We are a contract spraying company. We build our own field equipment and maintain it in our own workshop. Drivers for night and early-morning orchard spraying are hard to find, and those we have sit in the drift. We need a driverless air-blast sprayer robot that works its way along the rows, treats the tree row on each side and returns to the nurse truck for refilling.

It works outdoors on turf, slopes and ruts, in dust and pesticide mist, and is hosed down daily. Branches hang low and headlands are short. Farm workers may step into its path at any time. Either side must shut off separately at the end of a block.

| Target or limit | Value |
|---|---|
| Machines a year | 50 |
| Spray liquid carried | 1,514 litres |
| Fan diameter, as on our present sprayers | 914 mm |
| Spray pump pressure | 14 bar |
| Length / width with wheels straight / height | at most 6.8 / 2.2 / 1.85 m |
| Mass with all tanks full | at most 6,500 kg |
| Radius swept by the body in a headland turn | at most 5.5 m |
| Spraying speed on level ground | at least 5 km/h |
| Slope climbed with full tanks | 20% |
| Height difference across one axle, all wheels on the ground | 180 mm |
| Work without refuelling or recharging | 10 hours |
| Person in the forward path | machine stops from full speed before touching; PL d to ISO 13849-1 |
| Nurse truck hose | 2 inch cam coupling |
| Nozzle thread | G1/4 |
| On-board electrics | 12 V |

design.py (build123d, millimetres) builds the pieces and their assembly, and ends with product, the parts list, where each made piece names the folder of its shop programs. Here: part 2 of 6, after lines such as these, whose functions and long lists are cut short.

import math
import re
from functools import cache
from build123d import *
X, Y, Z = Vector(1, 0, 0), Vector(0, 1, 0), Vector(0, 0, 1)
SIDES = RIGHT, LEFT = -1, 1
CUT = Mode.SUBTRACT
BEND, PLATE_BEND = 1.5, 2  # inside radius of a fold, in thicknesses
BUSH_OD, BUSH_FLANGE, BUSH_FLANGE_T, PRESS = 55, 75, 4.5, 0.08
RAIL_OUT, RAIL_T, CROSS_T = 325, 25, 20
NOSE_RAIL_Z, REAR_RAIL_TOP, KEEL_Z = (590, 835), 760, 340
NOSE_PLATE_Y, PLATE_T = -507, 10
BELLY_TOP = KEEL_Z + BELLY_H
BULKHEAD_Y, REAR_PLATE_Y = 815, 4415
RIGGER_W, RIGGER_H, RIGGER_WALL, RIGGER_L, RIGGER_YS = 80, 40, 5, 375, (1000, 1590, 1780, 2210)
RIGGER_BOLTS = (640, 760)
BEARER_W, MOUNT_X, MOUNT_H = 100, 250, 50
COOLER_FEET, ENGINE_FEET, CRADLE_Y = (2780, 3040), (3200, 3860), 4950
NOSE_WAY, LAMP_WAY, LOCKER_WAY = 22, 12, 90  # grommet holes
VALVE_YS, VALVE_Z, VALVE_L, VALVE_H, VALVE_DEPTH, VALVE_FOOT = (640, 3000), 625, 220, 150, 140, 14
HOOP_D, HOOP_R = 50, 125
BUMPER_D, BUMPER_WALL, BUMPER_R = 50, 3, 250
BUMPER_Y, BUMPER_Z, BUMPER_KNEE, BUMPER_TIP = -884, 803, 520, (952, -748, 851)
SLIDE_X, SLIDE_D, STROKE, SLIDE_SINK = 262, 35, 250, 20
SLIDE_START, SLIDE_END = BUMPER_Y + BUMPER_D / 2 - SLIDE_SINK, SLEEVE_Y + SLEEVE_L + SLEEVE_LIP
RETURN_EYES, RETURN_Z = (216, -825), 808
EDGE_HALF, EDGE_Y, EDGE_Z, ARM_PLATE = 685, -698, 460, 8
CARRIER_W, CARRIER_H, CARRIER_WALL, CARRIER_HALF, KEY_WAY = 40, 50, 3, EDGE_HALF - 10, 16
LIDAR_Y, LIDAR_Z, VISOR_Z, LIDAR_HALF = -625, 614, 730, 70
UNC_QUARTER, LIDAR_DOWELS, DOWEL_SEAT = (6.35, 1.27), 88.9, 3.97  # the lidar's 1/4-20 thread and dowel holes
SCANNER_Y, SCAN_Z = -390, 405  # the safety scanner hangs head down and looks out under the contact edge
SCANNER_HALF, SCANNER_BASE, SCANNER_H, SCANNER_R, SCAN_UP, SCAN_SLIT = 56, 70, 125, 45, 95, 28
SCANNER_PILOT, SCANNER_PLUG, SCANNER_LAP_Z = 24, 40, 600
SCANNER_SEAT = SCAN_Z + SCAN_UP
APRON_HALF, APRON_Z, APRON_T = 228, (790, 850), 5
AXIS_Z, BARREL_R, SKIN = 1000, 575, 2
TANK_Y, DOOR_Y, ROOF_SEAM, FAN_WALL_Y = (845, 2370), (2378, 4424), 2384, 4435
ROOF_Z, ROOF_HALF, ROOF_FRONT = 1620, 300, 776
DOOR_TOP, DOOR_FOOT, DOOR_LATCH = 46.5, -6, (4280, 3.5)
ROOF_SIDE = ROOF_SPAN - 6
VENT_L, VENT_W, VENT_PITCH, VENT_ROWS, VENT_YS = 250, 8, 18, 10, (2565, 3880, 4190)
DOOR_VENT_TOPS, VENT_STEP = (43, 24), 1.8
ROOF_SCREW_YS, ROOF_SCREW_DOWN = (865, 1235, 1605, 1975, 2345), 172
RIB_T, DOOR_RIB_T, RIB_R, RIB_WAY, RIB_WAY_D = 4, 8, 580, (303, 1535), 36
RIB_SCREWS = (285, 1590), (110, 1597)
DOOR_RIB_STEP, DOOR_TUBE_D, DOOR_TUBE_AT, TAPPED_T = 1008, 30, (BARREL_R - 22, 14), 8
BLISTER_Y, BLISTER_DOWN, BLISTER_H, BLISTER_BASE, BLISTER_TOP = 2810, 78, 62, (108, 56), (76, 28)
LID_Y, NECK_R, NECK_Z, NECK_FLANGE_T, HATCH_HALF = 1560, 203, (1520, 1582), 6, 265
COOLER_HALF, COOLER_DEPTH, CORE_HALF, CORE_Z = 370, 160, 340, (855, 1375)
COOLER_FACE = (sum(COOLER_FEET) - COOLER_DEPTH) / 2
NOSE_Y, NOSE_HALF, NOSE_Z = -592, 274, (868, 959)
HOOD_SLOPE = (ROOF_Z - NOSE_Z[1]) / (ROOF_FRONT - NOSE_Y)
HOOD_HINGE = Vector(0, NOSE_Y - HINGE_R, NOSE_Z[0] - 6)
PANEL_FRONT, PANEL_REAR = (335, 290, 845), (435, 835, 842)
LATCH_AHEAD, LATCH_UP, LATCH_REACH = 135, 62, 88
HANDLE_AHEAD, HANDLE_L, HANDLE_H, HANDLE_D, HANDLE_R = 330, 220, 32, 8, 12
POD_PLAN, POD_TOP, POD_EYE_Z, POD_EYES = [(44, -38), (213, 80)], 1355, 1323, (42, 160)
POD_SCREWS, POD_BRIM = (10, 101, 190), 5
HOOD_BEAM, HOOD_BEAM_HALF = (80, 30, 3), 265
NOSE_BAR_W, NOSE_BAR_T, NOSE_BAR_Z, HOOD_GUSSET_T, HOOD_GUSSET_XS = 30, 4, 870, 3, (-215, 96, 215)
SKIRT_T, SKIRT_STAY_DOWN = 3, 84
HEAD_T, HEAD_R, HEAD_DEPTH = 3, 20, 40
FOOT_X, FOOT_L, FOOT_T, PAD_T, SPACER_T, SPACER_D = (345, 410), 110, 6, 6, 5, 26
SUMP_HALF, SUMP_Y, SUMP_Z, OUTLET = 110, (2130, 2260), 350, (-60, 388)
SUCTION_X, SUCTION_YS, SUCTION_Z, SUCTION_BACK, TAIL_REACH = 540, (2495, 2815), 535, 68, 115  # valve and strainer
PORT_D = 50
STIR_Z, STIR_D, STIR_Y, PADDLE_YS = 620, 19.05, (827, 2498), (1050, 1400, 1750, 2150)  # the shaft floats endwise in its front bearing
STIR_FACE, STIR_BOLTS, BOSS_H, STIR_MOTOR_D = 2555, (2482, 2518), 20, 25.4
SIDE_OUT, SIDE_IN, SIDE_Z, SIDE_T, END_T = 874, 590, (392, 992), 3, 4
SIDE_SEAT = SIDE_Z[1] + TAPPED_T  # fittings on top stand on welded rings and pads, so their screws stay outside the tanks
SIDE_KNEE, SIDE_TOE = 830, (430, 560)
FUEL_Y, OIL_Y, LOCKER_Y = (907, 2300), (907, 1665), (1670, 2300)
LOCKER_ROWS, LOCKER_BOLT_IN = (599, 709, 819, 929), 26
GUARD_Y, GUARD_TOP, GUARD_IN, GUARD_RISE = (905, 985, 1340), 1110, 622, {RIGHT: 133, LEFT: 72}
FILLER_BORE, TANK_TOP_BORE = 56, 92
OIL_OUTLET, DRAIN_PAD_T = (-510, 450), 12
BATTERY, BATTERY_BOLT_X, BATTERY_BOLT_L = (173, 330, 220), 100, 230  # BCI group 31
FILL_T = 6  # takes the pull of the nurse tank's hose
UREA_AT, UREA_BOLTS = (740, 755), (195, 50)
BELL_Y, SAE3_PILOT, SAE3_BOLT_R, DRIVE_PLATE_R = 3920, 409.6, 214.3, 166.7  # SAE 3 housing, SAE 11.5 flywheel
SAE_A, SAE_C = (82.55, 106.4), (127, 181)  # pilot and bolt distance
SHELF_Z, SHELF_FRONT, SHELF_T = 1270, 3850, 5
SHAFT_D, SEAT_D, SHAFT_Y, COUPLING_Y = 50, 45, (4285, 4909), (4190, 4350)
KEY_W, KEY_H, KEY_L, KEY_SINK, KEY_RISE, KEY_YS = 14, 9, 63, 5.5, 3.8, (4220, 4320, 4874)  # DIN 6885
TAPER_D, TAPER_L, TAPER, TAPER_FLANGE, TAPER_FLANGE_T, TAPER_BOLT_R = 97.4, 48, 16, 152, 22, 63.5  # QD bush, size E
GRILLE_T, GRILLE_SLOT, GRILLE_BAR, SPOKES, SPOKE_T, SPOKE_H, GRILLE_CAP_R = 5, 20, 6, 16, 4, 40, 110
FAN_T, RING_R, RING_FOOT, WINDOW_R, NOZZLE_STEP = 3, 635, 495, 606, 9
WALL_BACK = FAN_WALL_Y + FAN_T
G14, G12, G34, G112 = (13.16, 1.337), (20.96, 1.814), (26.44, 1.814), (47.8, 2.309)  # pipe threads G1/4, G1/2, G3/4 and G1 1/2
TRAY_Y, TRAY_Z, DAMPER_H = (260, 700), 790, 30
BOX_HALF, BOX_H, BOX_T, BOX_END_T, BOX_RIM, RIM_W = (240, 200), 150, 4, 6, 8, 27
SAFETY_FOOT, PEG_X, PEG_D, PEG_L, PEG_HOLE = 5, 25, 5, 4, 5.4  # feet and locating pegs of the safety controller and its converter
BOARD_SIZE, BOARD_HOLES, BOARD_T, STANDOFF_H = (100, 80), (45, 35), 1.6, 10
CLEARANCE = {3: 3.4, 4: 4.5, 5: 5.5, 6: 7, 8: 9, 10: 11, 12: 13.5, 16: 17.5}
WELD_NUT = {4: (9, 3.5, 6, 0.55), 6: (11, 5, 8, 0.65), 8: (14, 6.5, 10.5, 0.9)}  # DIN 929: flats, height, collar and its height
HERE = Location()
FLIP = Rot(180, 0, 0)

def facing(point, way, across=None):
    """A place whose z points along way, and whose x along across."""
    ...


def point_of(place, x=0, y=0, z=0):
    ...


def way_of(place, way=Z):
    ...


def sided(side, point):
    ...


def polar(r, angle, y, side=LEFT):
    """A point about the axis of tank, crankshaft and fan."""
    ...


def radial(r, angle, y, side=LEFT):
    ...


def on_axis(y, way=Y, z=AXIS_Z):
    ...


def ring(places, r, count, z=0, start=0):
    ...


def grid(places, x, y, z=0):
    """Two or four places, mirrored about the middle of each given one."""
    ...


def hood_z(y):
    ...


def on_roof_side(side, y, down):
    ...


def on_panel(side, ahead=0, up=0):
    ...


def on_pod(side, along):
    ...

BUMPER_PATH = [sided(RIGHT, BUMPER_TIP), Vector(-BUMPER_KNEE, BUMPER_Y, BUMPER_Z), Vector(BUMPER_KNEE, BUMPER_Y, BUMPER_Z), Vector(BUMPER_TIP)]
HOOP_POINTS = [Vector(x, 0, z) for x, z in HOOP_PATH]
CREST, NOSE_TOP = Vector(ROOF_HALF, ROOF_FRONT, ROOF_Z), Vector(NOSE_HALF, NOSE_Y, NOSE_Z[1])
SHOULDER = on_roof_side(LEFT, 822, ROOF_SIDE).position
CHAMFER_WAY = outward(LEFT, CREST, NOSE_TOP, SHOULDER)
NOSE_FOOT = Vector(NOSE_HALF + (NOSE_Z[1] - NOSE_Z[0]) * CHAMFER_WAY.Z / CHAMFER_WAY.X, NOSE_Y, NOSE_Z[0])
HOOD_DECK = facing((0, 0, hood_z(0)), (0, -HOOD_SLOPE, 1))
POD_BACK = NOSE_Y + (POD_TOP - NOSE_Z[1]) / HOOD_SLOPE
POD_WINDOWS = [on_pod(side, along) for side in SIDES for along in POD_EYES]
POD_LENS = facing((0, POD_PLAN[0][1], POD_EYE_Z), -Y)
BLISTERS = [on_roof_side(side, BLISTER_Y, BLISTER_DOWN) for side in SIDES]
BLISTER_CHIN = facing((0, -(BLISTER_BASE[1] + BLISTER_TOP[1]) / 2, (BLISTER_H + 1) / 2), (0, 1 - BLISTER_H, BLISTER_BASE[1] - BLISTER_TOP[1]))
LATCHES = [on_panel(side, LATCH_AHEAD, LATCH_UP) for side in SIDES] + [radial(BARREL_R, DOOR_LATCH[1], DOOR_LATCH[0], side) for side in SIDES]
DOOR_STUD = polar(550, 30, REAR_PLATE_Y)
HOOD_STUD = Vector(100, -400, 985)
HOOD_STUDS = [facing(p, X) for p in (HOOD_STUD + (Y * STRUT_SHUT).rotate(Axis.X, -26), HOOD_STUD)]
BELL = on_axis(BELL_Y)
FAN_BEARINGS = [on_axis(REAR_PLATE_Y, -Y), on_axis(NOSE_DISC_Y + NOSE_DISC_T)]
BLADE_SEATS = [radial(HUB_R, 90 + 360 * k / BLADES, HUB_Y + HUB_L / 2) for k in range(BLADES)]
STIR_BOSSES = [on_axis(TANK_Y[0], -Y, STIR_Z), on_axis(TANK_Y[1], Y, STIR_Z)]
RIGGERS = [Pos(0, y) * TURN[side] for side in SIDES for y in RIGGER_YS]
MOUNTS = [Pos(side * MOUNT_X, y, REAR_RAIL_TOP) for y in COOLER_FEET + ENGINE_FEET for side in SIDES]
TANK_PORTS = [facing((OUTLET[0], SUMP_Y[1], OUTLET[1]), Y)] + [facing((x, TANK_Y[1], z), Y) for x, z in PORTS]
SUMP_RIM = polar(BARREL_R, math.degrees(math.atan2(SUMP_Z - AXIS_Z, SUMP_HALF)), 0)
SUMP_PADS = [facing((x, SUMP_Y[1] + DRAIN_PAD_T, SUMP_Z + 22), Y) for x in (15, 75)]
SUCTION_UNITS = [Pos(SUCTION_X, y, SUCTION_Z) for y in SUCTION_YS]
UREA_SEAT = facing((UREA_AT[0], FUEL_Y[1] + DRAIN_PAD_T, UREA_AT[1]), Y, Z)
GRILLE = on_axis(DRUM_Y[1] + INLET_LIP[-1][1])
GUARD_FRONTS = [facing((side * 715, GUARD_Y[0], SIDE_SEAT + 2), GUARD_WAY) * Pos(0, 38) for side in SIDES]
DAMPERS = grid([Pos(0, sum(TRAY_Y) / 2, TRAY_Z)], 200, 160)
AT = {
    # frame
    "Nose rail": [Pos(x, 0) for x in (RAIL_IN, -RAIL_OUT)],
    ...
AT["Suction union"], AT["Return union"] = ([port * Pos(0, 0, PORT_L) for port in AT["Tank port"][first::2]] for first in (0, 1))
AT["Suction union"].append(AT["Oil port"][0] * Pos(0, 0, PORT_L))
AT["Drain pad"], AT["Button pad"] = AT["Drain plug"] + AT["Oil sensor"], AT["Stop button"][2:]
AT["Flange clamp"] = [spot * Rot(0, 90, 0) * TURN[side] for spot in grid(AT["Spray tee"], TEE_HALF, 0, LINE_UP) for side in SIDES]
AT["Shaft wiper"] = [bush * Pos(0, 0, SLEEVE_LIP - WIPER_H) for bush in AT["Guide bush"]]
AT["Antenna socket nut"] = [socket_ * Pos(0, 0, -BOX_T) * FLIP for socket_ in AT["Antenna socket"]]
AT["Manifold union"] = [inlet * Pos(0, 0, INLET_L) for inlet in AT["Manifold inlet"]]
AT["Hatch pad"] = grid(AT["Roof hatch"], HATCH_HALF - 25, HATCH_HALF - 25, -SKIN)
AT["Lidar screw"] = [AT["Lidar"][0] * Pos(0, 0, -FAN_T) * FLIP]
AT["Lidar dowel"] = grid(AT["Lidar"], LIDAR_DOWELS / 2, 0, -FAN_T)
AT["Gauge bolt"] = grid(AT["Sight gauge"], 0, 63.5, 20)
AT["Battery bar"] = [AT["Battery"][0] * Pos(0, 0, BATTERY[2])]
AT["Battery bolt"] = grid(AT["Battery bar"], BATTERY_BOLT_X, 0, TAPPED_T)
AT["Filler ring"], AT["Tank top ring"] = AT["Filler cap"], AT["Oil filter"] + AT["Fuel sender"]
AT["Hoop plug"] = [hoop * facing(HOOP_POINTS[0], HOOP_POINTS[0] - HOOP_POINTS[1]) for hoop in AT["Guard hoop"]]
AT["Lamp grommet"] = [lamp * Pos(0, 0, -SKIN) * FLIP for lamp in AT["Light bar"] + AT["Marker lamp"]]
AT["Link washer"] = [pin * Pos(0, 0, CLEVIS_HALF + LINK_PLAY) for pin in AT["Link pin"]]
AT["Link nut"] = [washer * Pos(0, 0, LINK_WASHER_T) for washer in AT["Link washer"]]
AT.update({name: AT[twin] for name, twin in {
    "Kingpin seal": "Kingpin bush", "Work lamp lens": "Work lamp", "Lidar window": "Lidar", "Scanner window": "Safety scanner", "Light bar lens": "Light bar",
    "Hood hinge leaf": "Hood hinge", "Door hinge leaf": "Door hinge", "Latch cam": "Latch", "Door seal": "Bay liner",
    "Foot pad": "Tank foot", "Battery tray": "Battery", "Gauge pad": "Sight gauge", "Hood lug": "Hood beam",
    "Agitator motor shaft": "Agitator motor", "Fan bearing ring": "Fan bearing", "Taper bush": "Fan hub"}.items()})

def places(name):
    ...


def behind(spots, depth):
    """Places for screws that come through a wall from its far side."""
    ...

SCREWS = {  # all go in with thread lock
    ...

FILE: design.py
    "Lidar bracket screw": ("ISO7380 M6x10", grid([facing((0, NOSE_PLATE_Y - FAN_T, 672), -Y)], 45, 28)),
    "Scanner screw": ("ISO4762 M5x16", behind(grid(AT["Safety scanner"], 40, 35), ARM_PLATE)),
    "Apron screw": ("ISO7380 M8x16", [facing((x, NOSE_Y, 826), -Y) for x in (-185, 0, 185)]),
    "Light bar screw": ("ISO7380 M6x10", behind(grid(AT["Light bar"], 180, 0), SKIN)),
    "Marker screw": ("ISO7380 M4x12", grid(AT["Marker lamp"], 56, 0, 5)),
    "Camera screw": ("ISO7380 M4x10", grid(POD_WINDOWS + [POD_LENS], 22, 0, SKIN)),
    "Bezel screw": ("ISO7380 M3x6", grid([on_pod(side, along) for side in SIDES for along in POD_SCREWS], 0, 21, SKIN) + grid([POD_LENS], 30, 21, SKIN)),
    "Latch screw": ("ISO7380 M4x8", behind(grid(LATCHES, 34, 0), SKIN)),
    "Keeper bolt": ("ISO7380 M8x30", [latch * Pos(0, -LATCH_REACH) for latch in LATCHES[:2]]),
    "Skirt screw": ("ISO4017 M8x20", [facing((side * 400, BULKHEAD_Y - SKIRT_T, z), -Y) for side in SIDES for z in (725, 790)]),
    "Roof screw": ("ISO7380 M8x10", [on_roof_side(side, y, ROOF_SCREW_DOWN) for side in SIDES for y in ROOF_SCREW_YS]),
    "Rib screw": ("ISO7380 M6x16", [facing((side * x, ROOF_SEAM + RIB_T, z), Y) for side in SIDES for x, z in RIB_SCREWS]),
    "Wall screw": ("ISO7380 M6x12", [facing((side * x, WALL_BACK, z), Y) for side in SIDES for x, z in RIB_SCREWS]),
    "Hatch screw": ("ISO7380 M4x10", [pad * Pos(0, 0, 2 * SKIN) for pad in AT["Hatch pad"]]),
    "Antenna screw": ("ISO7380 M6x10", behind(grid(AT["Satellite antenna"] + AT["Cellular antenna"], 35, 0), SKIN)),
    "Stub screw": ("ISO7380 M4x8", behind(grid(AT["Radio antenna"], 0, 11), SKIN)),
    "Liner screw": ("ISO4017 M8x20", [liner * facing((RAIL_OUT + SIDE_T, y, 725), X) for liner in AT["Bay liner"] for y in (-690, -400, 400, 690)]),
    "Lid screw": ("ISO7380 M6x16", ring(AT["Tank lid"], NECK_R + 18, 6, 8)),
    "Tank bolt": ("ISO4017 M12x30", [spacer * Pos(0, 0, SPACER_T + PLATE_T) for spacer in AT["Foot spacer"]]),
    "Paddle screw": ("ISO7380 M6x16", [saddle * Pos(0, 0, FAN_T) for saddle in AT["Paddle saddle"]]),
    "Cross bolt": ("ISO4762 M6x50", [Pos(0, y, STIR_Z + 20) for y in STIR_BOLTS]),
    "Agitator motor bolt": ("ISO4762 M10x30", grid(AT["Agitator motor"], SAE_A[1] / 2, 0, 16)),
    "Side tank bolt": ("ISO4762 M10x16", [p * Pos(x, 0, KEEL_Z + RIGGER_H - RIGGER_WALL) * FLIP for p in RIGGERS for x in RIGGER_BOLTS]),
    "Filler screw": ("ISO7380 M6x10", ring(AT["Filler cap"], 45, 3, 4, 90)),
    "Tank top screw": ("ISO7380 M6x16", grid(AT["Oil filter"] + AT["Fuel sender"], 62, 0, 10)),
    "Guard screw": ("ISO7380 M6x12", grid(GUARD_FRONTS, 62, 0)),
    "Guard foot screw": ("ISO4017 M6x12", [pad * Pos(0, 0, SKIN) for pad in AT["Guard pad"]]),
    "Locker front screw": ("ISO4017 M6x12", [facing((-SIDE_OUT - SKIN, LOCKER_Y[0] + LOCKER_BOLT_IN, z + step), -X) for z in LOCKER_ROWS for step in (-13, 13)]),
    "Locker rear screw": ("ISO4017 M6x12", [facing((-SIDE_OUT - SKIN, LOCKER_Y[1] - LOCKER_BOLT_IN, z - 8), -X) for z in LOCKER_ROWS]),
    "Isolator screw": ("ISO7380 M6x16", behind(grid(AT["Isolator"], 0, 42), END_T)),
    "Fuse box screw": ("ISO7380 M6x16", grid(AT["Fuse box"], 0, 68, 5)),
    "Fill bracket screw": ("ISO4017 M6x16", [facing((-820, LOCKER_Y[1] + FILL_T, z), Y) for z in (620, 710, 800)]),
    "Fill valve screw": ("ISO4017 M6x16", behind(grid(AT["Fill valve"], 42, 42), FILL_T)),
    "Mount bolt": ("ISO4017 M12x30", [mount * Pos(0, 0, MOUNT_H + 15) for mount in MOUNTS]),
    "Bell bolt": ("ISO4762 M10x25", ring([BELL], SAE3_BOLT_R, 12, 10, 15)),
    "Drive plate bolt": ("ISO4762 M10x25", ring([BELL], DRIVE_PLATE_R, 8, -30)),
    "Travel pump bolt": ("ISO4017 M16x45", grid(AT["Travel pump"], 0, SAE_C[1] / 2, 22)),
    "Auxiliary pump bolt": ("ISO4762 M10x25", grid(AT["Auxiliary pump"], 0, SAE_A[1] / 2, 10)),
    "Shelf bolt": ("ISO4017 M8x20", [facing((x, REAR_PLATE_Y - SHELF_T, SHELF_Z - 55), -Y) for x in (-240, -130, 130, 240)]),
    "Shelf unit bolt": ("ISO4017 M8x25", grid(AT["Exhaust unit"], 138, 150, 12) + grid(AT["Air cleaner"], 112, 90, 12)),
    "Urea tank bolt": ("ISO4017 M8x16", grid([UREA_SEAT], *UREA_BOLTS, 6)),
    "Baffle screw": ("ISO7380 M6x12", [facing((side * (COOLER_HALF + CORE_HALF) / 2, COOLER_FACE - SIDE_T, z), -Y) for side in SIDES for z in (885, 1115, 1345)]),
    "Valve block bolt": ("ISO4762 M10x30", grid(AT["Front valve block"] + AT["Valve block"], 98, VALVE_H / 2 + 12, VALVE_FOOT)),
    "Rear module screw": ("ISO7380 M6x16", grid(AT["Rear module"], 97, 0, 5)),
    "Strainer bolt": ("ISO4017 M8x20", grid([spot * facing((0, 10 - SUCTION_BACK, 62), Y) for spot in SUCTION_UNITS], 32, 0)),
    "Spray pump bolt": ("ISO4017 M8x20", [p * Pos(0, 35) for p in grid(AT["Spray pump"], 80, 45, 10)]),
    "Spray line bolt": ("ISO4017 M8x20", grid(AT["Pressure regulator"] + AT["Flowmeter"] + AT["Section valve"], 0, 58, 6)),
    "Fan wall bolt": ("ISO4762 M10x20", [facing(polar(500, angle, WALL_BACK, side), Y) for side in SIDES for angle in (0, -30, -60)]
                      + [facing(polar(500, 30, WALL_BACK, side), Y) for side in SIDES]),
    "Cradle bolt": ("ISO4017 M12x30", [Pos(side * MOUNT_X, CRADLE_Y, BELLY_TOP + FOOT_T) for side in SIDES]),
    "Bearing bolt": ("ISO4017 M16x35", grid(FAN_BEARINGS, 55.5, 55.5, 19)),
    "Bearing set screw": ("ISO4026 M10x10", [bearing * facing((SHAFT_D / 2 + 10, 0, 48), X) for bearing in FAN_BEARINGS]),
    "Coupling set screw": ("ISO4026 M10x10", [key * Pos(x, 0, KEY_H + 10) for key, x in zip(AT["Key"], (-16, 16))]),
    "Blade bolt": ("ISO4762 M10x30", grid(BLADE_SEATS, 30, 0, 10)),
    "Taper bush bolt": ("ISO4017 M12x50", ring(AT["Taper bush"], TAPER_BOLT_R, 3, TAPER_L + TAPER_FLANGE_T)),
    "Grille screw": ("ISO7380 M6x16", ring([GRILLE], 532, SPOKES // 2, GRILLE_T, 360 / SPOKES)),
    "Stop button screw": ("ISO7380 M6x10", grid(AT["Stop button"][::2], 48, 0, 4)),
    "Locker unit screw": ("ISO7380 M6x16", grid(AT["Stop button"][1:2] + AT["Fill panel"], 48, 0, 4)),
    "Damper screw": ("ISO7380 M8x20", [damper * Pos(0, 0, DAMPER_H + BOX_T + TAPPED_T) for damper in DAMPERS]),
    "Box lid screw": ("ISO7380 M5x16", [p for x, y in ((1, 0), (1, 0.5), (1, 1), (0.5, 1), (0, 1))
                                        for p in grid(AT["Box lid"], x * (BOX_HALF[0] + RIM_W - 10), y * (BOX_HALF[1] + RIM_W - 10), FAN_T)]),
    "Socket screw": ("ISO7380 M4x12", grid(AT["Loom socket"], 62, 0, 5)),
    "Module screw": ("ISO7380 M4x10", grid(AT["Autonomy computer"], 112, 0, 3) + grid(AT["Machine controller"], 97, 0, 3) + grid(AT["Radio"] + AT["Converter"], 62, 0, 3) + grid(AT["Slope sensor"], 27, 0, 3)),
    "Safety module screw": ("ISO7380 M4x12", grid(AT["Safety controller"], 68, 0, SAFETY_FOOT) + grid(AT["Boost converter"], 45, 0, SAFETY_FOOT)),
    "Board screw": ("ISO4762 M3x6", grid(AT["Stop relay board"], *BOARD_HOLES, BOARD_T)),
}

NUTS_ON = {}  # weld nuts by the sheet that carries them
for screws, grip, sheets in [
        ("Marker screw", 5 + SKIN, ["Hood cheek-2", "Hood cheek-1", "Lamp blister-1", "Lamp blister-2"]),
        ("Rib screw", 2 * RIB_T, ["Roof rib-1"]),
        ("Wall screw", RIB_T + FAN_T, ["Roof rib-4"]),
        ("Guard screw", SKIN + SIDE_T, ["Guard stay-1", "Guard stay-2"]),
        ("Locker front screw", SKIN + END_T, ["Locker front-1"]),
        ("Locker rear screw", SKIN + END_T, ["Locker rear-1"]),
        ("Fill bracket screw", FILL_T + END_T, ["Locker rear-1"]),
        ("Locker unit screw", 4 + END_T, ["Locker rear-1"]),
        ("Fuse box screw", 5 + SIDE_T, ["Locker wrap-1"]),
        ("Shelf unit bolt", 12 + SHELF_T, ["Bay shelf-1"]),
        ("Grille screw", GRILLE_T + FAN_T, ["Inlet lip-1"])]:
    size = "Weld nut " + re.search(r"M\d+", SCREWS[screws][0])[0]
    for k, spot in enumerate(behind(places(screws), grip)):
        AT.setdefault(size, []).append(spot)
        NUTS_ON.setdefault(sheets[k * len(sheets) // len(places(screws))], []).append(f"{size}-{len(AT[size])}")


# ---------------------------------------------------------------- features

def rounded_path(points, radii, closed=False):
    """Lines through the points, with an arc in each corner that has a radius."""
    corners = []
    for k, (here, r) in enumerate(zip(points, radii)):
        if not r or not closed and k in (0, len(points) - 1):
            corners.append([here])
            continue
        back, on = (points[k - 1] - here).normalized(), (points[(k + 1) % len(points)] - here).normalized()
        half = math.radians(back.get_angle(on)) / 2
        corners.append([here + back * (r / math.tan(half)), here + (back + on).normalized() * (r / math.sin(half) - r), here + on * (r / math.tan(half))])
    edges = []
    for k, corner in enumerate(corners):
        if (k or closed) and (corners[k - 1][-1] - corner[0]).length > 1e-6:
            edges.append(Edge.make_line(corners[k - 1][-1], corner[0]))
        if len(corner) == 3:
            edges.append(Edge.make_three_point_arc(*corner))
    return Wire(edges)


def outline(points, plane=Plane.XY):
    """A sketch from corners (u, v) or (u, v, radius)."""
    return Face(rounded_path([plane.from_local_coords(p[:2]) for p in points], [p[2] if len(p) > 2 else 0 for p in points], closed=True))


def symmetric(half):
    return half + [(-p[0], *p[1:]) for p in reversed(half) if p[0]]


def oblong(half_u, half_v, r=0, u=0, v=0):
    return [(u + a * half_u, v + b * half_v, r) for a, b in ((1, -1), (1, 1), (-1, 1), (-1, -1))]


def prism(points, axis, start, end, mode=Mode.ADD):
    """An outline extruded along X (corners in y, z), Y (x, z) or Z (x, y)."""
    plane = Plane.YZ if axis == X else Plane.XZ if axis == Y else Plane.XY
    extrude(outline(points, Plane(axis * start, plane.x_dir, plane.z_dir)), end - start, dir=axis, mode=mode)


def block(xs, ys, zs, r=0, axis=Z, mode=Mode.ADD):
    """A box between limits (one number: that far to each side), rounded on the edges along axis."""
    spans = [sorted(s) if isinstance(s, tuple) else (-s, s) for s in (xs, ys, zs)]
    along = spans.pop([X, Y, Z].index(axis))
    (u0, u1), (v0, v1) = spans
    prism([(u0, v0, r), (u1, v0, r), (u1, v1, r), (u0, v1, r)], axis, *along, mode)


def rod(start, way, length, d, mode=Mode.ADD):
    add(Solid.make_cylinder(d / 2, length, Plane(Vector(start), z_dir=way)), mode=mode)


def bore(start, way, length, d):
    rod(start, way, length, d, CUT)


def turned(profile, mode=Mode.ADD):
    """A profile of (radius, z) revolved about Z."""
    revolve(outline(profile, Plane.XZ), Axis.Z, mode=mode)


def hexagon(flats, start, end, mode=Mode.ADD):
    r = flats / math.sqrt(3)
    prism([(r * math.cos(k * math.pi / 3), r * math.sin(k * math.pi / 3)) for k in range(6)], Z, start, end, mode)


def windows(spots, points, depth=8):
    """The same cut-out, square through a wall at each place."""
    add([Solid.extrude(outline(points, Plane(spot).offset(-depth)), way_of(spot) * 2 * depth) for spot in spots], mode=CUT)


def pierce(spots, d, depth=8):
    add([Solid.make_cylinder(d / 2, 2 * depth, Plane(spot).offset(-depth)) for spot in spots], mode=CUT)


def seen_from(piece, spots):
    """Places in the coordinates of a piece's first copy, or of the copy named."""
    name, _, number = (piece or "").partition("-")
    back = places(name)[int(number or 1) - 1].inverse()
    return [back * spot for spot in spots]


def screw_size(name):
    return tuple(map(int, re.search(r"M(\d+)x(\d+)", SCREWS[name][0]).groups()))


def screw_holes(part, piece, *names, tap=False, past=8):
    """Clearance or tapped holes for those of the named screws that pass through the piece."""
    for name in names:
        d, length = screw_size(name)
        drills = [Solid.make_cylinder((d if tap else CLEARANCE[d]) / 2, length + past + 0.5, Plane(spot * FLIP).offset(-0.5)) for spot in seen_from(piece, places(name))]
        room = part.part.bounding_box(optimal=False)
        add([drill for drill in drills if room.overlaps(drill.bounding_box())], mode=CUT)


def nut_seats(piece):
    """Holes for the collars of a sheet's weld nuts."""
    for copy in NUTS_ON[piece + "-1"]:
        name, number = copy.split("-")
        pierce(seen_from(piece, [AT[name][int(number) - 1]]), WELD_NUT[int(name[-1])][2], SHELF_T + 1)


def tapped_holes(part, piece, *names, past=16):
    screw_holes(part, piece, *names, tap=True, past=past)


def blind_threads(part, piece, *names):
    screw_holes(part, piece, *names, tap=True, past=2)


def sheet_section(line, t):
    """The section of a bent sheet: the metal lies left of the line, and each corner is a true bend."""
    points = [Vector(p[0], p[1]) for p in line]
    ways = [(b - a).normalized() for a, b in zip(points, points[1:])]
    near, far = [], []
    for k, p in enumerate(points):
        before, after = ways[max(k - 1, 0)], ways[min(k, len(ways) - 1)]
        turn = before.cross(after).Z
        r = line[k][2] if len(line[k]) > 2 else (BEND if t < 6 else PLATE_BEND) * t + t * (turn > 0)
        q = p + Z.cross(before + after) * (t / (1 + before.dot(after)))
        near.append((p.X, p.Y, r if abs(turn) > 1e-9 else 0))
        far.append((q.X, q.Y, r - math.copysign(t, turn) if abs(turn) > 1e-9 else 0))
    return near + far[::-1]


def trimmed(polygon, start, way, setback):
    """What is left of a facet beside a bend."""
    kept = []
    for p, q in zip(polygon, polygon[1:] + polygon[:1]):
        a, b = (p - start).dot(way) - setback, (q - start).dot(way) - setback
        if a >= 0:
            kept.append(p)
        if a * b < 0:
            kept.append(p + (q - p) * (a / (a - b)))
    return kept


def folded(facets, t, out):
    """A sheet folded from facets of its outer face. The first looks toward out; each other one begins with its fold line."""
    facets = [[Vector(p) for p in facet] for facet in facets]
    middles = [sum(facet, Vector()) / len(facet) for facet in facets]
    first = (facets[0][1] - facets[0][0]).cross(middles[0] - facets[0][0]).normalized()
    normals, flats, folds = [first if first.dot(out) > 0 else -first], list(facets), []
    for k, (a, b, *_) in enumerate(facets[1:], 1):
        parent = next(i for i in range(k) if all(abs((p - middles[i]).dot(normals[i])) < 1e-4 for p in (a, b)))
        line = (b - a).normalized()
        back, on = ((m - a - line * (m - a).dot(line)).normalized() for m in (middles[parent], middles[k]))
        hinge, angle = on.cross(back).normalized(), 180 - back.get_angle(on)
        normals.append(normals[parent].rotate(Axis((0, 0, 0), hinge), angle))
        r = -(BEND + 1) * t if on.dot(normals[parent]) < 0 else BEND * t
        setback = abs(r) * math.tan(math.radians(angle) / 2)
        flats[parent], flats[k] = trimmed(flats[parent], a, back, setback), trimmed(flats[k], a, on, setback)
        folds.append((parent, k, a, line, back, on, hinge, angle, r, setback))
    solids = [Solid.extrude(Face(Wire.make_polygon(flat)), normal * -t) for flat, normal in zip(flats, normals)]
    for parent, k, a, line, back, on, hinge, angle, r, setback in folds:
        spans = [[(p - a).dot(line) for p in flats[i] if abs((p - a).dot(way) - setback) < 1e-6] for i, way in ((parent, back), (k, on))]
        p, q = (a + back * setback + line * s for s in (max(map(min, spans)), min(map(max, spans))))
        normal = normals[parent]
        solids.append(Solid.revolve(Face(Wire.make_polygon([p, q, q - normal * t, p - normal * t])), angle, Axis(p + normal * r, hinge)))
    add(solids)


def toward(a, b, distance):
    return Vector(a) + (Vector(b) - Vector(a)).normalized() * distance


def rolled(r, t, angles, ys, side=LEFT):
    """Part of a shell about the tank's axis; r is its inner radius."""
    section = Face(Wire.make_polygon([polar(radius, angles[0], y, side) for radius, y in ((r, ys[0]), (r + t, ys[0]), (r + t, ys[1]), (r, ys[1]))]))
    revolve(section, Axis(Z * AXIS_Z, -Y * side), angles[1] - angles[0])


def rolled_ring(r, t, length):
    """A closed shell along Z, with the root gap of its seam."""
    revolve(outline([(r, 0), (r + t, 0), (r + t, length), (r, length)], Plane.XZ), Axis.Z, 360 - math.degrees(0.2 / r))


def box_tube(w, h, wall, axis, start, end):
    prism(oblong(w / 2, h / 2, 2 * wall), axis, start, end)
    prism(oblong(w / 2 - wall, h / 2 - wall, wall), axis, start, end, CUT)


def bent_tube(path, d, wall=None):
    with BuildSketch(Plane(path @ 0, z_dir=path % 0)) as section:
        Circle(d / 2)
        if wall:
            Circle(d / 2 - wall, mode=CUT)
    sweep(section.sketch, path)


def flanged_bush(inner, outer, length, flange, lip):
    """The flange stands on z = 0; the body has a lead-in for its press fit."""
    r, big = inner / 2, (outer + PRESS) / 2
    return [(r + 0.5, -length), (big - 0.5, -length), (big, 1.5 - length), (big, 0), (flange / 2, 0), (flange / 2, lip), (r + 1, lip), (r, lip - 1), (r, 0.5 - length)]


# ---------------------------------------------------------------- hood

def make_hood():
    facets = [[sided(RIGHT, CREST), sided(RIGHT, NOSE_TOP), NOSE_TOP, CREST]]
    for side in SIDES:
        facets.append([sided(side, p) for p in (CREST, toward(NOSE_TOP, CREST, 3), toward(NOSE_FOOT, SHOULDER, 3), SHOULDER)])
    top, foot = NOSE_TOP - X * 5, NOSE_FOOT - X * 5
    facets.append([top, sided(RIGHT, top), sided(RIGHT, foot), foot])
    stretch, deck = math.hypot(1, HOOD_SLOPE), Plane(AT["Hood"][0])
    with BuildPart() as part:
        folded([[deck.to_local_coords(p) for p in facet] for facet in facets], SKIN, Z)
        opening = [(x - 10, (y + 10) * stretch) for x, y in POD_PLAN] + [(POD_PLAN[1][0] - 10, (POD_BACK - 30) * stretch)]
        windows(seen_from("Hood", [HOOD_DECK]), symmetric(opening))  # way to the cameras
        pierce(seen_from("Hood", AT["Light bar"]), LAMP_WAY)
        screw_holes(part, "Hood", "Light bar screw")
    return part.part


def make_hood_cheek():
    corners = [toward(SHOULDER, NOSE_FOOT, 8), toward(NOSE_FOOT, SHOULDER, 8), toward(NOSE_FOOT, PANEL_FRONT, 9), Vector(PANEL_FRONT), toward(SHOULDER, PANEL_FRONT, 9)]
    cheek = Plane(AT["Hood cheek"][0])
    down = cheek.z_dir.cross(NOSE_FOOT - SHOULDER).normalized()
    flat = [cheek.to_local_coords(p) for p in trimmed(corners, SHOULDER, down, -SKIN * CHAMFER_WAY.dot(down))]
    with BuildPart() as part:
        prism([(p.X, p.Y) for p in flat], Z, -SKIN, 0)
        pierce([HERE], LAMP_WAY)
        nut_seats("Hood cheek")
    return part.part


def make_side_panel():
    corners = [toward(SHOULDER, PANEL_FRONT, 35), PANEL_FRONT, PANEL_REAR, toward(SHOULDER, PANEL_REAR, 26)]
    flat = [spot.position for spot in seen_from("Side panel", [Pos(Vector(p)) for p in corners])]
    with BuildPart() as part:
        prism([(p.X, p.Y, r) for p, r in zip(flat, (0, 0, 20, 0))], Z, -SKIN, 0)
        latch_opening(seen_from("Side panel", LATCHES[1:2]))
    return part.part


def latch_opening(spots):
    windows(spots, oblong(24, 40, 5))
    pierce(grid(spots, 34, 0), CLEARANCE[4])


def make_skirt(side):
    # the chin is cut back to clear the tyre at full lock and full rocking
    top, tip, knee, chin, foot = (on_panel(side, ahead, up).position for ahead, up in ((0, -5), (545, -5), (470, -70), (290, -150), (0, -150)))
    top, foot = (a + (b - a) * ((BULKHEAD_Y - a.Y) / (b.Y - a.Y)) for a, b in ((top, tip), (foot, chin)))
    with BuildPart() as part:
        folded([[top, tip, knee, chin, foot], [top, foot, (side * 380, BULKHEAD_Y, foot.Z), (side * 380, BULKHEAD_Y, top.Z)]], SKIRT_T, X * side)
        screw_holes(part, None, "Skirt screw")
        windows([places("Keeper bolt")[SIDES.index(side)]], oblong(CLEARANCE[8] / 2, 8, 4))  # the keeper is set to the latch
    return part.part


def make_skirt_stay():  # leans on the nose rail when the skirt is knocked
    inside = Plane(on_panel(LEFT)).offset(-SKIRT_T - 0.05)
    edge = [inside.intersect(Axis((0, y, AT["Skirt stay"][0].position.Z), X)) for y in (400, 790)]
    with BuildPart() as part:
        prism([(p.X, p.Y) for p in edge] + [(RAIL_OUT + 1, p.Y, 5) for p in reversed(edge)], Z, -SKIRT_T / 2, SKIRT_T / 2)
    return part.part


def make_right_skirt():
    return make_skirt(RIGHT)


def make_left_skirt():
    return make_skirt(LEFT)


def make_pod_face():
    def upright(side, x, y):
        return [(side * x, y, POD_TOP), (side * x, y, hood_z(y + SKIN))]
    facets = [upright(RIGHT, *POD_PLAN[0]) + upright(LEFT, *POD_PLAN[0])[::-1]]
    for side in SIDES:
        facets.append(upright(side, *POD_PLAN[0]) + upright(side, *POD_PLAN[1])[::-1])
        facets.append(upright(side, *POD_PLAN[1]) + upright(side, POD_PLAN[1][0], POD_BACK - 8)[::-1])
    with BuildPart() as part:
        folded(facets, SKIN, -Y)
        pod_openings(part)
        blind_threads(part, None, "Bezel screw")
        windows(grid([facing((0, POD_PLAN[0][1], hood_z(POD_PLAN[0][1])), -Y)], 30, 0), oblong(8, 7))  # drains
    return part.part


def pod_openings(part):
    windows(POD_WINDOWS, oblong(14, 10, 2))
    pierce([POD_LENS], 24)
    screw_holes(part, None, "Camera screw")


def make_pod_bezel():
    inner, outer = POD_PLAN[0], tuple(toward(POD_PLAN[1], POD_PLAN[0], 6))[:2]
    bend = (BEND + 1) * SKIN
    with BuildPart() as part:
        prism(sheet_section([outer, (*inner, bend), (-inner[0], inner[1], bend), (-outer[0], outer[1])], SKIN), Z, POD_EYE_Z - 32, POD_EYE_Z + 28)
        pod_openings(part)
        screw_holes(part, None, "Bezel screw")
    return part.part


def make_pod_cap():
    (inner, front), (outer, corner) = POD_PLAN
    with BuildPart() as part:
        prism(symmetric([(inner, front - POD_BRIM, 5), (outer + POD_BRIM, corner - POD_BRIM, 5), (outer + POD_BRIM, POD_BACK)]), Z, POD_TOP, POD_TOP + SKIN)
    return part.part


HANDLE_PATH = [Vector(x * HANDLE_L / 2, 0, z * HANDLE_H) for x, z in ((-1, 0), (-1, 1), (1, 1), (1, 0))]


def make_handle():
    with BuildPart() as part:
        bent_tube(rounded_path(HANDLE_PATH, [HANDLE_R] * 4), HANDLE_D)
    return part.part


def make_hood_beam():  # spreads the strut's force to both folds
    with BuildPart() as part:
        box_tube(*HOOD_BEAM, X, -HOOD_BEAM_HALF, HOOD_BEAM_HALF)
    return part.part


def make_hood_lug():
    stud, = seen_from("Hood lug", HOOD_STUDS[1:])
    with BuildPart() as part:
        prism(symmetric([(32, -HOOD_BEAM[1] / 2), (18, stud.position.Z - 18, 16)]), X, HOOD_STUD.X - TAPPED_T, HOOD_STUD.X)
        pierce([stud], 8, 2 * TAPPED_T)
    return part.part


def make_nose_bar():  # backs the hinge along the nose's lower edge
    with BuildPart() as part:
        block(NOSE_HALF, (NOSE_Y + SKIN, NOSE_Y + SKIN + NOSE_BAR_W), (NOSE_BAR_Z, NOSE_BAR_Z + NOSE_BAR_T), 3)
    return part.part


def make_hood_gusset():  # carries the strut's force from the beam to the hinge
    beam = [point_of(AT["Hood beam"][0], 0, -HOOD_BEAM[0] / 2, side * HOOD_BEAM[1] / 2) for side in SIDES]
    face, foot = NOSE_Y + SKIN, NOSE_BAR_Z + NOSE_BAR_T
    fold = beam[1].Z - (beam[1].Y - face) * HOOD_SLOPE
    with BuildPart() as part:
        prism([(face, fold, 15), (face, foot), (face + NOSE_BAR_W, foot), *[(p.Y, p.Z) for p in beam]], X, -HOOD_GUSSET_T / 2, HOOD_GUSSET_T / 2)
    return part.part


def make_apron():
    with BuildPart() as part:
        block(APRON_HALF, (NOSE_Y, NOSE_Y + APRON_T), (APRON_Z[0], HOOD_HINGE.Z - 6), 3, Y)
        screw_holes(part, None, "Apron screw")
    return part.part

# ---------------------------------------------------------------- roof and doors

def roof_sheet(front, shoulder_front, rear):
    top = [(-ROOF_HALF, front, ROOF_Z), (ROOF_HALF, front, ROOF_Z), (ROOF_HALF, rear, ROOF_Z), (-ROOF_HALF, rear, ROOF_Z)]
    folded([top] + [[on_roof_side(side, y, down).position for y, down in ((front, 0), (rear, 0), (rear, ROOF_SIDE), (shoulder_front, ROOF_SIDE))] for side in SIDES], SKIN, Z)


def make_front_roof():
    with BuildPart() as part:
        roof_sheet(ROOF_FRONT + 4, SHOULDER.Y + 4, ROOF_SEAM - 1)
        pierce(AT["Roof hatch"], 2 * NECK_R + 80)
        pierce(AT["Satellite antenna"][:1] + AT["Cellular antenna"] + AT["Radio antenna"], 10)
        screw_holes(part, None, "Roof screw", "Antenna screw", "Stub screw", "Hatch screw")
    return part.part


def make_rear_roof():
    with BuildPart() as part:
        roof_sheet(ROOF_SEAM + 1, ROOF_SEAM + 1, FAN_WALL_Y - 1)
        windows([on_roof_side(side, y, 24 + VENT_PITCH * row) for side in SIDES for y in VENT_YS for row in range(VENT_ROWS)], oblong(VENT_L / 2, VENT_W / 2))
        pierce(AT["Satellite antenna"][1:], 10)
        pierce(BLISTERS, 50)
        pierce([Pos(point_of(AT["Exhaust unit"][0], 0, 170, ROOF_Z - SHELF_Z))], 100)  # tailpipe
        screw_holes(part, None, "Antenna screw")
    return part.part


def make_roof_rib():
    low, high = (point_of(on_roof_side(LEFT, 0, down), z=-SKIN) for down in (ROOF_SCREW_DOWN - 22, 10))
    with BuildPart() as part:
        prism(symmetric([(low.X, low.Z), (high.X, high.Z), (ROOF_HALF - 10, ROOF_Z - SKIN)]), Y, 0, RIB_T)
        bore(Z * AXIS_Z, Y, RIB_T, 2 * RIB_R)
        for side in SIDES:
            bore((side * RIB_WAY[0], 0, RIB_WAY[1]), Y, RIB_T, RIB_WAY_D)
        nut_seats("Roof rib")
    return part.part


def make_roof_rail():  # stands on the tank inside the roof's edge
    start, down = AT["Roof rail"][0].position - Z * AXIS_Z, -way_of(AT["Roof rail"][0], Y)
    reach = -start.dot(down) - math.sqrt(start.dot(down) ** 2 - start.length ** 2 + BARREL_R ** 2)
    with BuildPart() as part:
        block((ROOF_SCREW_YS[0] - 18, ROOF_SCREW_YS[-1] + 18), (-reach, 16), (0, TAPPED_T))
        tapped_holes(part, "Roof rail", "Roof screw")
    return part.part


def make_roof_hatch():
    with BuildPart() as part:
        block(HATCH_HALF, HATCH_HALF, (0, SKIN), 30)
        screw_holes(part, "Roof hatch", "Hatch screw")
    return part.part


def make_hatch_pad():
    with BuildPart() as part:
        block(20, 20, (-FOOT_T, 0), 5)
        tapped_holes(part, "Hatch pad", "Hatch screw")
    return part.part


def make_lamp_blister():
    top = [Vector(x, y, BLISTER_H) for x, y, _ in oblong(*BLISTER_TOP)]
    base = [Vector(x, y, 1) for x, y, _ in oblong(*BLISTER_BASE)]
    walls = [[toward(top[k - 1], top[k], 4), toward(top[k], top[k - 1], 4), toward(base[k], base[k - 1], 3), toward(base[k - 1], base[k], 3)] for k in range(4)]
    with BuildPart() as part:
        folded([top] + walls, SKIN, Z)
        pierce([BLISTER_CHIN], LAMP_WAY)
        nut_seats("Lamp blister")
    return part.part


def make_door(side):
    vents = [(y, DOOR_VENT_TOPS[0]) for y in VENT_YS] + [(VENT_YS[0], DOOR_VENT_TOPS[1])]
    with BuildPart() as part:
        rolled(BARREL_R - SKIN, SKIN, (DOOR_FOOT, DOOR_TOP - 0.5), DOOR_Y, side)
        windows([radial(BARREL_R, top - VENT_STEP * row, y, side) for y, top in vents for row in range(VENT_ROWS)], oblong(VENT_L / 2, VENT_W / 2))
        latch_opening([LATCHES[2 + SIDES.index(side)]])
    return part.part


def make_right_door():
    return make_door(RIGHT)


def make_left_door():
    return make_door(LEFT)


def make_door_rib():
    with BuildPart() as part:
        rolled(BARREL_R - SKIN - 40, 40, (-2, DOOR_TOP - 2.5), (-DOOR_RIB_T / 2, DOOR_RIB_T / 2))
        pierce([facing((DOOR_STUD.X, 0, DOOR_STUD.Z), Y)], 8)
    return part.part


def make_door_tube():  # carries the strut's torque along the door
    with BuildPart() as part:
        rod((0, 0, 0), Z, DOOR_RIB_STEP - DOOR_RIB_T, DOOR_TUBE_D)
        bore((0, 0, 0), Z, DOOR_RIB_STEP, DOOR_TUBE_D - 2 * SKIN)
    return part.part


def make_fan_wall():
    crest, shoulder = (on_roof_side(LEFT, 0, down).position for down in (0, ROOF_SIDE))
    with BuildPart() as part:
        rod((0, FAN_WALL_Y, AXIS_Z), Y, FAN_T, 2 * RING_R)
        prism(symmetric([(shoulder.X, shoulder.Z), (crest.X, crest.Z, 5)]), Y, FAN_WALL_Y, WALL_BACK)
        block(RING_R, (FAN_WALL_Y, WALL_BACK), (0, RING_FOOT), mode=CUT)
        windows([facing(polar(WINDOW_R, NOZZLE_STEP * k, FAN_WALL_Y, side), Y, polar(1, NOZZLE_STEP * k, 0, side) - Z * AXIS_Z)
                 for side in SIDES for k in range(-5, 7)], oblong(14, 28, 3))
        pierce([on_axis(FAN_WALL_Y)], SHAFT_D + 20)
        screw_holes(part, None, "Fan wall bolt", "Wall screw")
    return part.part


# ---------------------------------------------------------------- spray tank

def make_tank_shell():
    inner, seam, gap = BARREL_R - SKIN, 58, 0.01  # the seam lies under the roof
    with BuildPart() as part:
        with BuildPart(mode=Mode.PRIVATE) as blank:
            rolled(inner, SKIN, (seam + gap, seam + 360 - gap), (TANK_Y[0] + HEAD_DEPTH, TANK_Y[1] - HEAD_DEPTH))
            bore((0, LID_Y, AXIS_Z), Z, 2 * BARREL_R, 2 * (NECK_R + SKIN) + 0.1)
            block(SUMP_HALF - 24, (SUMP_Y[0] + 8, SUMP_Y[1] - 8), (SUMP_Z, AXIS_Z), mode=CUT)
        inside = min(blank.faces().sort_by(SortBy.AREA)[-2:], key=lambda face: face.area)
        thicken(inside, -SKIN)  # the openings are cut in the flat, so their edges stand square to the sheet
    return part.part


HEAD_PROFILE = [(0, 0), (BARREL_R - HEAD_T, 0, HEAD_R), (BARREL_R - HEAD_T, HEAD_DEPTH - HEAD_T)]


def spun(mandrel, t):
    turned(sheet_section(mandrel[::-1], t))


def make_tank_head_front():
    with BuildPart() as part:
        spun(HEAD_PROFILE, HEAD_T)
        pierce(seen_from("Tank head front", STIR_BOSSES[:1]), PORT_D)
    return part.part


def make_tank_head_rear():
    with BuildPart() as part:
        spun(HEAD_PROFILE, HEAD_T)
        pierce(seen_from("Tank head rear", STIR_BOSSES[1:] + TANK_PORTS[1:]), PORT_D)
    return part.part


def make_sump_trough():  # the outlet lies wholly below the tank's floor
    with BuildPart() as part:
        prism(sheet_section(symmetric([(-SUMP_RIM.X, SUMP_RIM.Z), (-SUMP_HALF, SUMP_Z)]), HEAD_T), Y, SUMP_Y[0] + HEAD_T, SUMP_Y[1] - HEAD_T)
    return part.part


def sump_wall(y):
    prism(symmetric([(SUMP_HALF, SUMP_Z, (BEND + 1) * HEAD_T), (0, AXIS_Z)]), Y, y, y + HEAD_T)
    pierce([on_axis(y)], 2 * BARREL_R)


def make_sump_front():
    with BuildPart() as part:
        sump_wall(SUMP_Y[0])
    return part.part


def make_sump_rear():
    with BuildPart() as part:
        sump_wall(SUMP_Y[1] - HEAD_T)
        pierce(TANK_PORTS[:1], PORT_D)
        behind_pads(SUMP_PADS)
    return part.part


def behind_pads(pads):
    pierce([pad * Pos(0, 0, -DRAIN_PAD_T) for pad in pads], 22)


def make_drain_pad():
    with BuildPart() as part:
        rod((0, 0, 0), -Z, DRAIN_PAD_T, 40)
        pierce([HERE], G12[0], DRAIN_PAD_T)
    return part.part


make_sump_pad = make_drain_pad


# ---------------------------------------------------------------- side tanks

SIDE_OUTER = [(SIDE_TOE[0], SIDE_Z[0]), (SIDE_OUT, SIDE_Z[0]), (SIDE_OUT, SIDE_Z[1]), (SIDE_IN, SIDE_Z[1])]
SIDE_INNER = [(SIDE_IN, SIDE_Z[1] - SIDE_T), (SIDE_IN, SIDE_KNEE), SIDE_TOE, (SIDE_TOE[0], SIDE_Z[0] + SIDE_T)]


def side_sheet(line, ys, side):
    prism([(side * x, z, r) for x, z, r in sheet_section(line, SIDE_T)], Y, ys[0] + END_T, ys[1] - END_T)


def side_tank_wrap(ys, side, unit):
    with BuildPart() as part:
        side_sheet(SIDE_OUTER, ys, side)
        pierce([AT["Filler cap"][SIDES.index(side)]], FILLER_BORE, 2 * TAPPED_T)
        pierce(AT[unit], TANK_TOP_BORE, 2 * TAPPED_T)
        behind_pads([AT["Drain plug"][SIDES.index(side)]])
    return part.part


def make_filler_ring():
    with BuildPart() as part:
        rod((0, 0, 0), -Z, TAPPED_T, 112)
        pierce([HERE], FILLER_BORE)
        tapped_holes(part, "Filler ring", "Filler screw")
    return part.part


def make_tank_top_ring():
    with BuildPart() as part:
        block(76, 60, (-TAPPED_T, 0), 20)
        pierce([HERE], TANK_TOP_BORE)
        tapped_holes(part, "Tank top ring", "Tank top screw")
    return part.part


def make_guard_pad():
    with BuildPart() as part:
        prism(symmetric([(20, SIDE_Z[1] - AT["Guard pad"][0].position.Z), (20, 15, 8)]), Z, -TAPPED_T, 0)
        tapped_holes(part, "Guard pad", "Guard foot screw")
    return part.part


def make_urea_tank_pad():
    with BuildPart() as part:
        block(20, UREA_BOLTS[1] + 25, (-DRAIN_PAD_T, 0), 8)
        tapped_holes(part, "Urea tank pad", "Urea tank bolt")
    return part.part


def make_button_pad():
    with BuildPart() as part:
        block(62, 32, (-TAPPED_T, 0), 8)
        tapped_holes(part, "Button pad", "Stop button screw")
    return part.part


def make_battery_tray():
    with BuildPart() as part:
        block(BATTERY_BOLT_X + 15, BATTERY[1] / 2 + 15, (0, PLATE_T), 8)
        block(BATTERY[0] / 2 + 0.4, BATTERY[1] / 2 + 0.4, (0, PLATE_T), 5, mode=CUT)
        pierce(grid([HERE], BATTERY_BOLT_X, 0), 8, PLATE_T)
    return part.part


def make_battery_bar():
    with BuildPart() as part:
        block(BATTERY_BOLT_X + 15, 20, (0, TAPPED_T), 8)
        pierce(grid([HERE], BATTERY_BOLT_X, 0), CLEARANCE[8])
    return part.part


def make_fuel_tank_wrap():
    return side_tank_wrap(FUEL_Y, LEFT, "Fuel sender")


def make_oil_tank_wrap():
    return side_tank_wrap(OIL_Y, RIGHT, "Oil filter")


def make_fuel_tank_back():
    with BuildPart() as part:
        side_sheet(SIDE_INNER, FUEL_Y, LEFT)
    return part.part


def make_oil_tank_back():
    with BuildPart() as part:
        side_sheet(SIDE_INNER, OIL_Y, RIGHT)
    return part.part


def tank_end_plate():
    toe, foot, top, inner = SIDE_OUTER
    corner = (BEND + 1) * SIDE_T
    prism([toe, (*foot, corner), (*top, corner), inner, (*SIDE_INNER[1], BEND * SIDE_T), (*SIDE_TOE, corner)], Y, 0, END_T)


def make_tank_end():
    with BuildPart() as part:
        tank_end_plate()
    return part.part


def make_outlet_end():
    with BuildPart() as part:
        tank_end_plate()
        pierce(seen_from("Outlet end", AT["Oil port"]), PORT_D)
    return part.part


def make_gauge_end():
    with BuildPart() as part:
        tank_end_plate()
        pierce(seen_from("Gauge end", AT["Gauge bolt"]), CLEARANCE[10], 40)
        behind_pads(seen_from("Gauge end", AT["Oil sensor"]))
    return part.part


def make_gauge_pad():
    with BuildPart() as part:
        block(16, 82, (-END_T - PLATE_T, -END_T), 8)
        pierce(seen_from("Gauge pad", AT["Gauge bolt"]), 10, 40)
    return part.part


def make_side_baffle():
    with BuildPart() as part:
        block((SIDE_IN + SIDE_T + 1, SIDE_OUT - SIDE_T), (0, END_T), (SIDE_Z[0] + 30, SIDE_Z[1] - 60), 10, Y)
        pierce([facing(((SIDE_IN + SIDE_OUT) / 2, 0, z), Y) for z in (540, 780)], 80)
    return part.part


def side_skin(ys, side):
    block((side * SIDE_OUT, side * (SIDE_OUT + SKIN)), ys, (SIDE_Z[0] - 4, SIDE_Z[1] - 12), 4, X)


def skin_slots(side):
    windows([facing((side * SIDE_OUT, 1010, 895 + 10 * row), X) for row in range(8)], oblong(62, 2.5))


def make_fuel_tank_skin():
    with BuildPart() as part:
        side_skin((FUEL_Y[0] + 15, FUEL_Y[1]), LEFT)
        skin_slots(LEFT)
    return part.part


def make_oil_tank_skin():
    with BuildPart() as part:
        side_skin((OIL_Y[0] + 15, OIL_Y[1] + 2), RIGHT)
        skin_slots(RIGHT)
    return part.part


def make_locker_cover():
    with BuildPart() as part:
        side_skin(LOCKER_Y, RIGHT)
        screw_holes(part, None, "Locker front screw", "Locker rear screw")
    return part.part


def make_locker_wrap():
    with BuildPart() as part:
        side_sheet([(SIDE_OUT, SIDE_Z[1]), (SIDE_IN, SIDE_Z[1]), (SIDE_IN, SIDE_Z[0]), (SIDE_OUT, SIDE_Z[0])], LOCKER_Y, RIGHT)
        nut_seats("Locker wrap")
        pierce(grid(AT["Battery"], BATTERY_BOLT_X, 0), CLEARANCE[8])
    return part.part


def locker_wall(y, inward):
    low, high = SIDE_Z[0] + SIDE_T + 1, SIDE_Z[1] - SIDE_T - 1
    folded([[(-SIDE_IN, y, SIDE_Z[0]), (-SIDE_OUT, y, SIDE_Z[0]), (-SIDE_OUT, y, SIDE_Z[1]), (-SIDE_IN, y, SIDE_Z[1])],
            [(-SIDE_OUT, y, low), (-SIDE_OUT, y, high), (-SIDE_OUT, y + inward * 42, high), (-SIDE_OUT, y + inward * 42, low)]], END_T, -Y * inward)


def make_locker_front():
    with BuildPart() as part:
        locker_wall(LOCKER_Y[0], 1)
        nut_seats("Locker front")
    return part.part


def make_locker_rear():
    with BuildPart() as part:
        locker_wall(LOCKER_Y[1], -1)
        screw_holes(part, None, "Isolator screw")
        nut_seats("Locker rear")
        pierce(AT["Isolator"], 60)
        pierce(AT["Locker grommet"], LOCKER_WAY)
    return part.part


def make_filter_guard(side):
    x, foot = SIDE_OUT - 4, SIDE_SEAT
    toe = Vector(x, GUARD_Y[0], foot + 2)
    brow = toward(toe, (x, GUARD_Y[1], GUARD_TOP), GUARD_RISE[side])
    inward = X * (GUARD_IN - x)
    facets = [[toe, brow, (x, GUARD_Y[2] - 30, brow.Z), (x, GUARD_Y[2], foot + 10), (x, GUARD_Y[2], foot), (x, GUARD_Y[0], foot)],
              [toe, brow, brow + inward, toe + inward]]
    with BuildPart() as part:
        folded([[sided(side, p) for p in facet] for facet in facets], SKIN, X * side)
        screw_holes(part, None, "Guard screw", "Guard foot screw")
    return part.part


def make_right_filter_guard():
    return make_filter_guard(RIGHT)


def make_left_filter_guard():
    return make_filter_guard(LEFT)


def make_guard_stay():
    top, down = point_of(GUARD_FRONTS[0], 0, 18, -SKIN), -way_of(GUARD_FRONTS[0], Y)
    heel = top + down * ((SIDE_Z[1] - top.Z) / down.Z)
    with BuildPart() as part:
        prism(sheet_section([(top.Y, top.Z), (heel.Y, heel.Z), (heel.Y + 70, heel.Z)], SIDE_T), X, -78, 78)
        nut_seats("Guard stay")
    return part.part


# ---------------------------------------------------------------- bumpers and lidar mount

def make_bumper_bar():
    with BuildPart() as part:
        bent_tube(rounded_path(BUMPER_PATH, [BUMPER_R] * 4), BUMPER_D, BUMPER_WALL)
        for side in SIDES:
            bore((side * SLIDE_X, SLIDE_START, BUMPER_Z), Y, BUMPER_D, SLIDE_D)
    return part.part


def make_bumper_shaft():
    length = SLIDE_END - SLIDE_START
    with BuildPart() as part:
        rod((0, 0, 0), Z, length, SLIDE_D)
        bore(Z * length, -Z, 28, 12)
    return part.part


def make_bumper_lug():
    eye = RETURN_EYES[1] - BUMPER_Y
    with BuildPart() as part:
        prism([(0, -18), (eye + 18, -18, 15), (eye + 18, 22, 15), (30, 22), (20, 18), (0, 18)], X, 0, ARM_PLATE)
        bore((0, 0, 0), X, ARM_PLATE, BUMPER_D)
        bore((0, eye, RETURN_Z - BUMPER_Z), X, ARM_PLATE, 8)
    return part.part


def make_guard_hoop():
    with BuildPart() as part:
        bent_tube(rounded_path(HOOP_POINTS, [HOOP_R] * 4), HOOP_D, BUMPER_WALL)
    return part.part


def make_edge_arm():
    back = EDGE_Y + CARRIER_W
    with BuildPart() as part:
        prism([(-590, 690, 20), (-535, 690, 20), (-535, EDGE_Z - 22, 30), (back, EDGE_Z - 22), (back, EDGE_Z + 22), (-590, EDGE_Z + 22, 15)], X, 0, ARM_PLATE)
        screw_holes(part, "Edge arm", "Edge arm bolt")
    return part.part


def make_edge_carrier():
    with BuildPart() as part:
        box_tube(CARRIER_W, CARRIER_H, CARRIER_WALL, X, -CARRIER_HALF, CARRIER_HALF)
        screw_holes(part, "Edge carrier", "Edge screw")
        pierce([spot * Pos(0, 0, CARRIER_W - CARRIER_WALL) for spot in seen_from("Edge carrier", places("Edge screw"))], KEY_WAY)  # way for the screw and its key
    return part.part


LIDAR_PLAN = [(-LIDAR_HALF, NOSE_PLATE_Y - 12), (-LIDAR_HALF, LIDAR_Y - 15), (0, LIDAR_Y - 68), (LIDAR_HALF, LIDAR_Y - 15), (LIDAR_HALF, NOSE_PLATE_Y - 12)]


def make_lidar_bracket():
    with BuildPart() as part:
        prism(sheet_section([(NOSE_PLATE_Y, LIDAR_Z - 10), (NOSE_PLATE_Y, VISOR_Z), (LIDAR_Y - 60, VISOR_Z - 12)], FAN_T), X, -LIDAR_HALF, LIDAR_HALF)
        pierce(AT["Nose grommet"][2:], 2 * NOSE_WAY, 2 * PLATE_T)
        screw_holes(part, None, "Lidar bracket screw")
    return part.part


def make_lidar_shelf():
    with BuildPart() as part:
        prism([(side * LIDAR_HALF, NOSE_PLATE_Y - FAN_T) for side in (LEFT, RIGHT)] + LIDAR_PLAN[1:4], Z, LIDAR_Z - FAN_T, LIDAR_Z)
        pierce(AT["Lidar"], CLEARANCE[6])
        pierce(AT["Lidar dowel"], DOWEL_SEAT)
    return part.part


def make_lidar_prow():
    with BuildPart() as part:
        prism(sheet_section(LIDAR_PLAN, FAN_T), Z, EDGE_Z + 35, LIDAR_Z - FAN_T)
    return part.part


def make_scanner_bracket():
    back, half = NOSE_PLATE_Y + PLATE_T, SCANNER_HALF + 4
    with BuildPart() as part:
        prism(sheet_section([(back, SCANNER_LAP_Z), (back, SCANNER_SEAT), (SCANNER_Y + half, SCANNER_SEAT)], ARM_PLATE), X, -half, half)
        pierce(AT["Safety scanner"], SCANNER_PILOT + 0.5, ARM_PLATE)
        screw_holes(part, None, "Scanner screw")
    return part.part
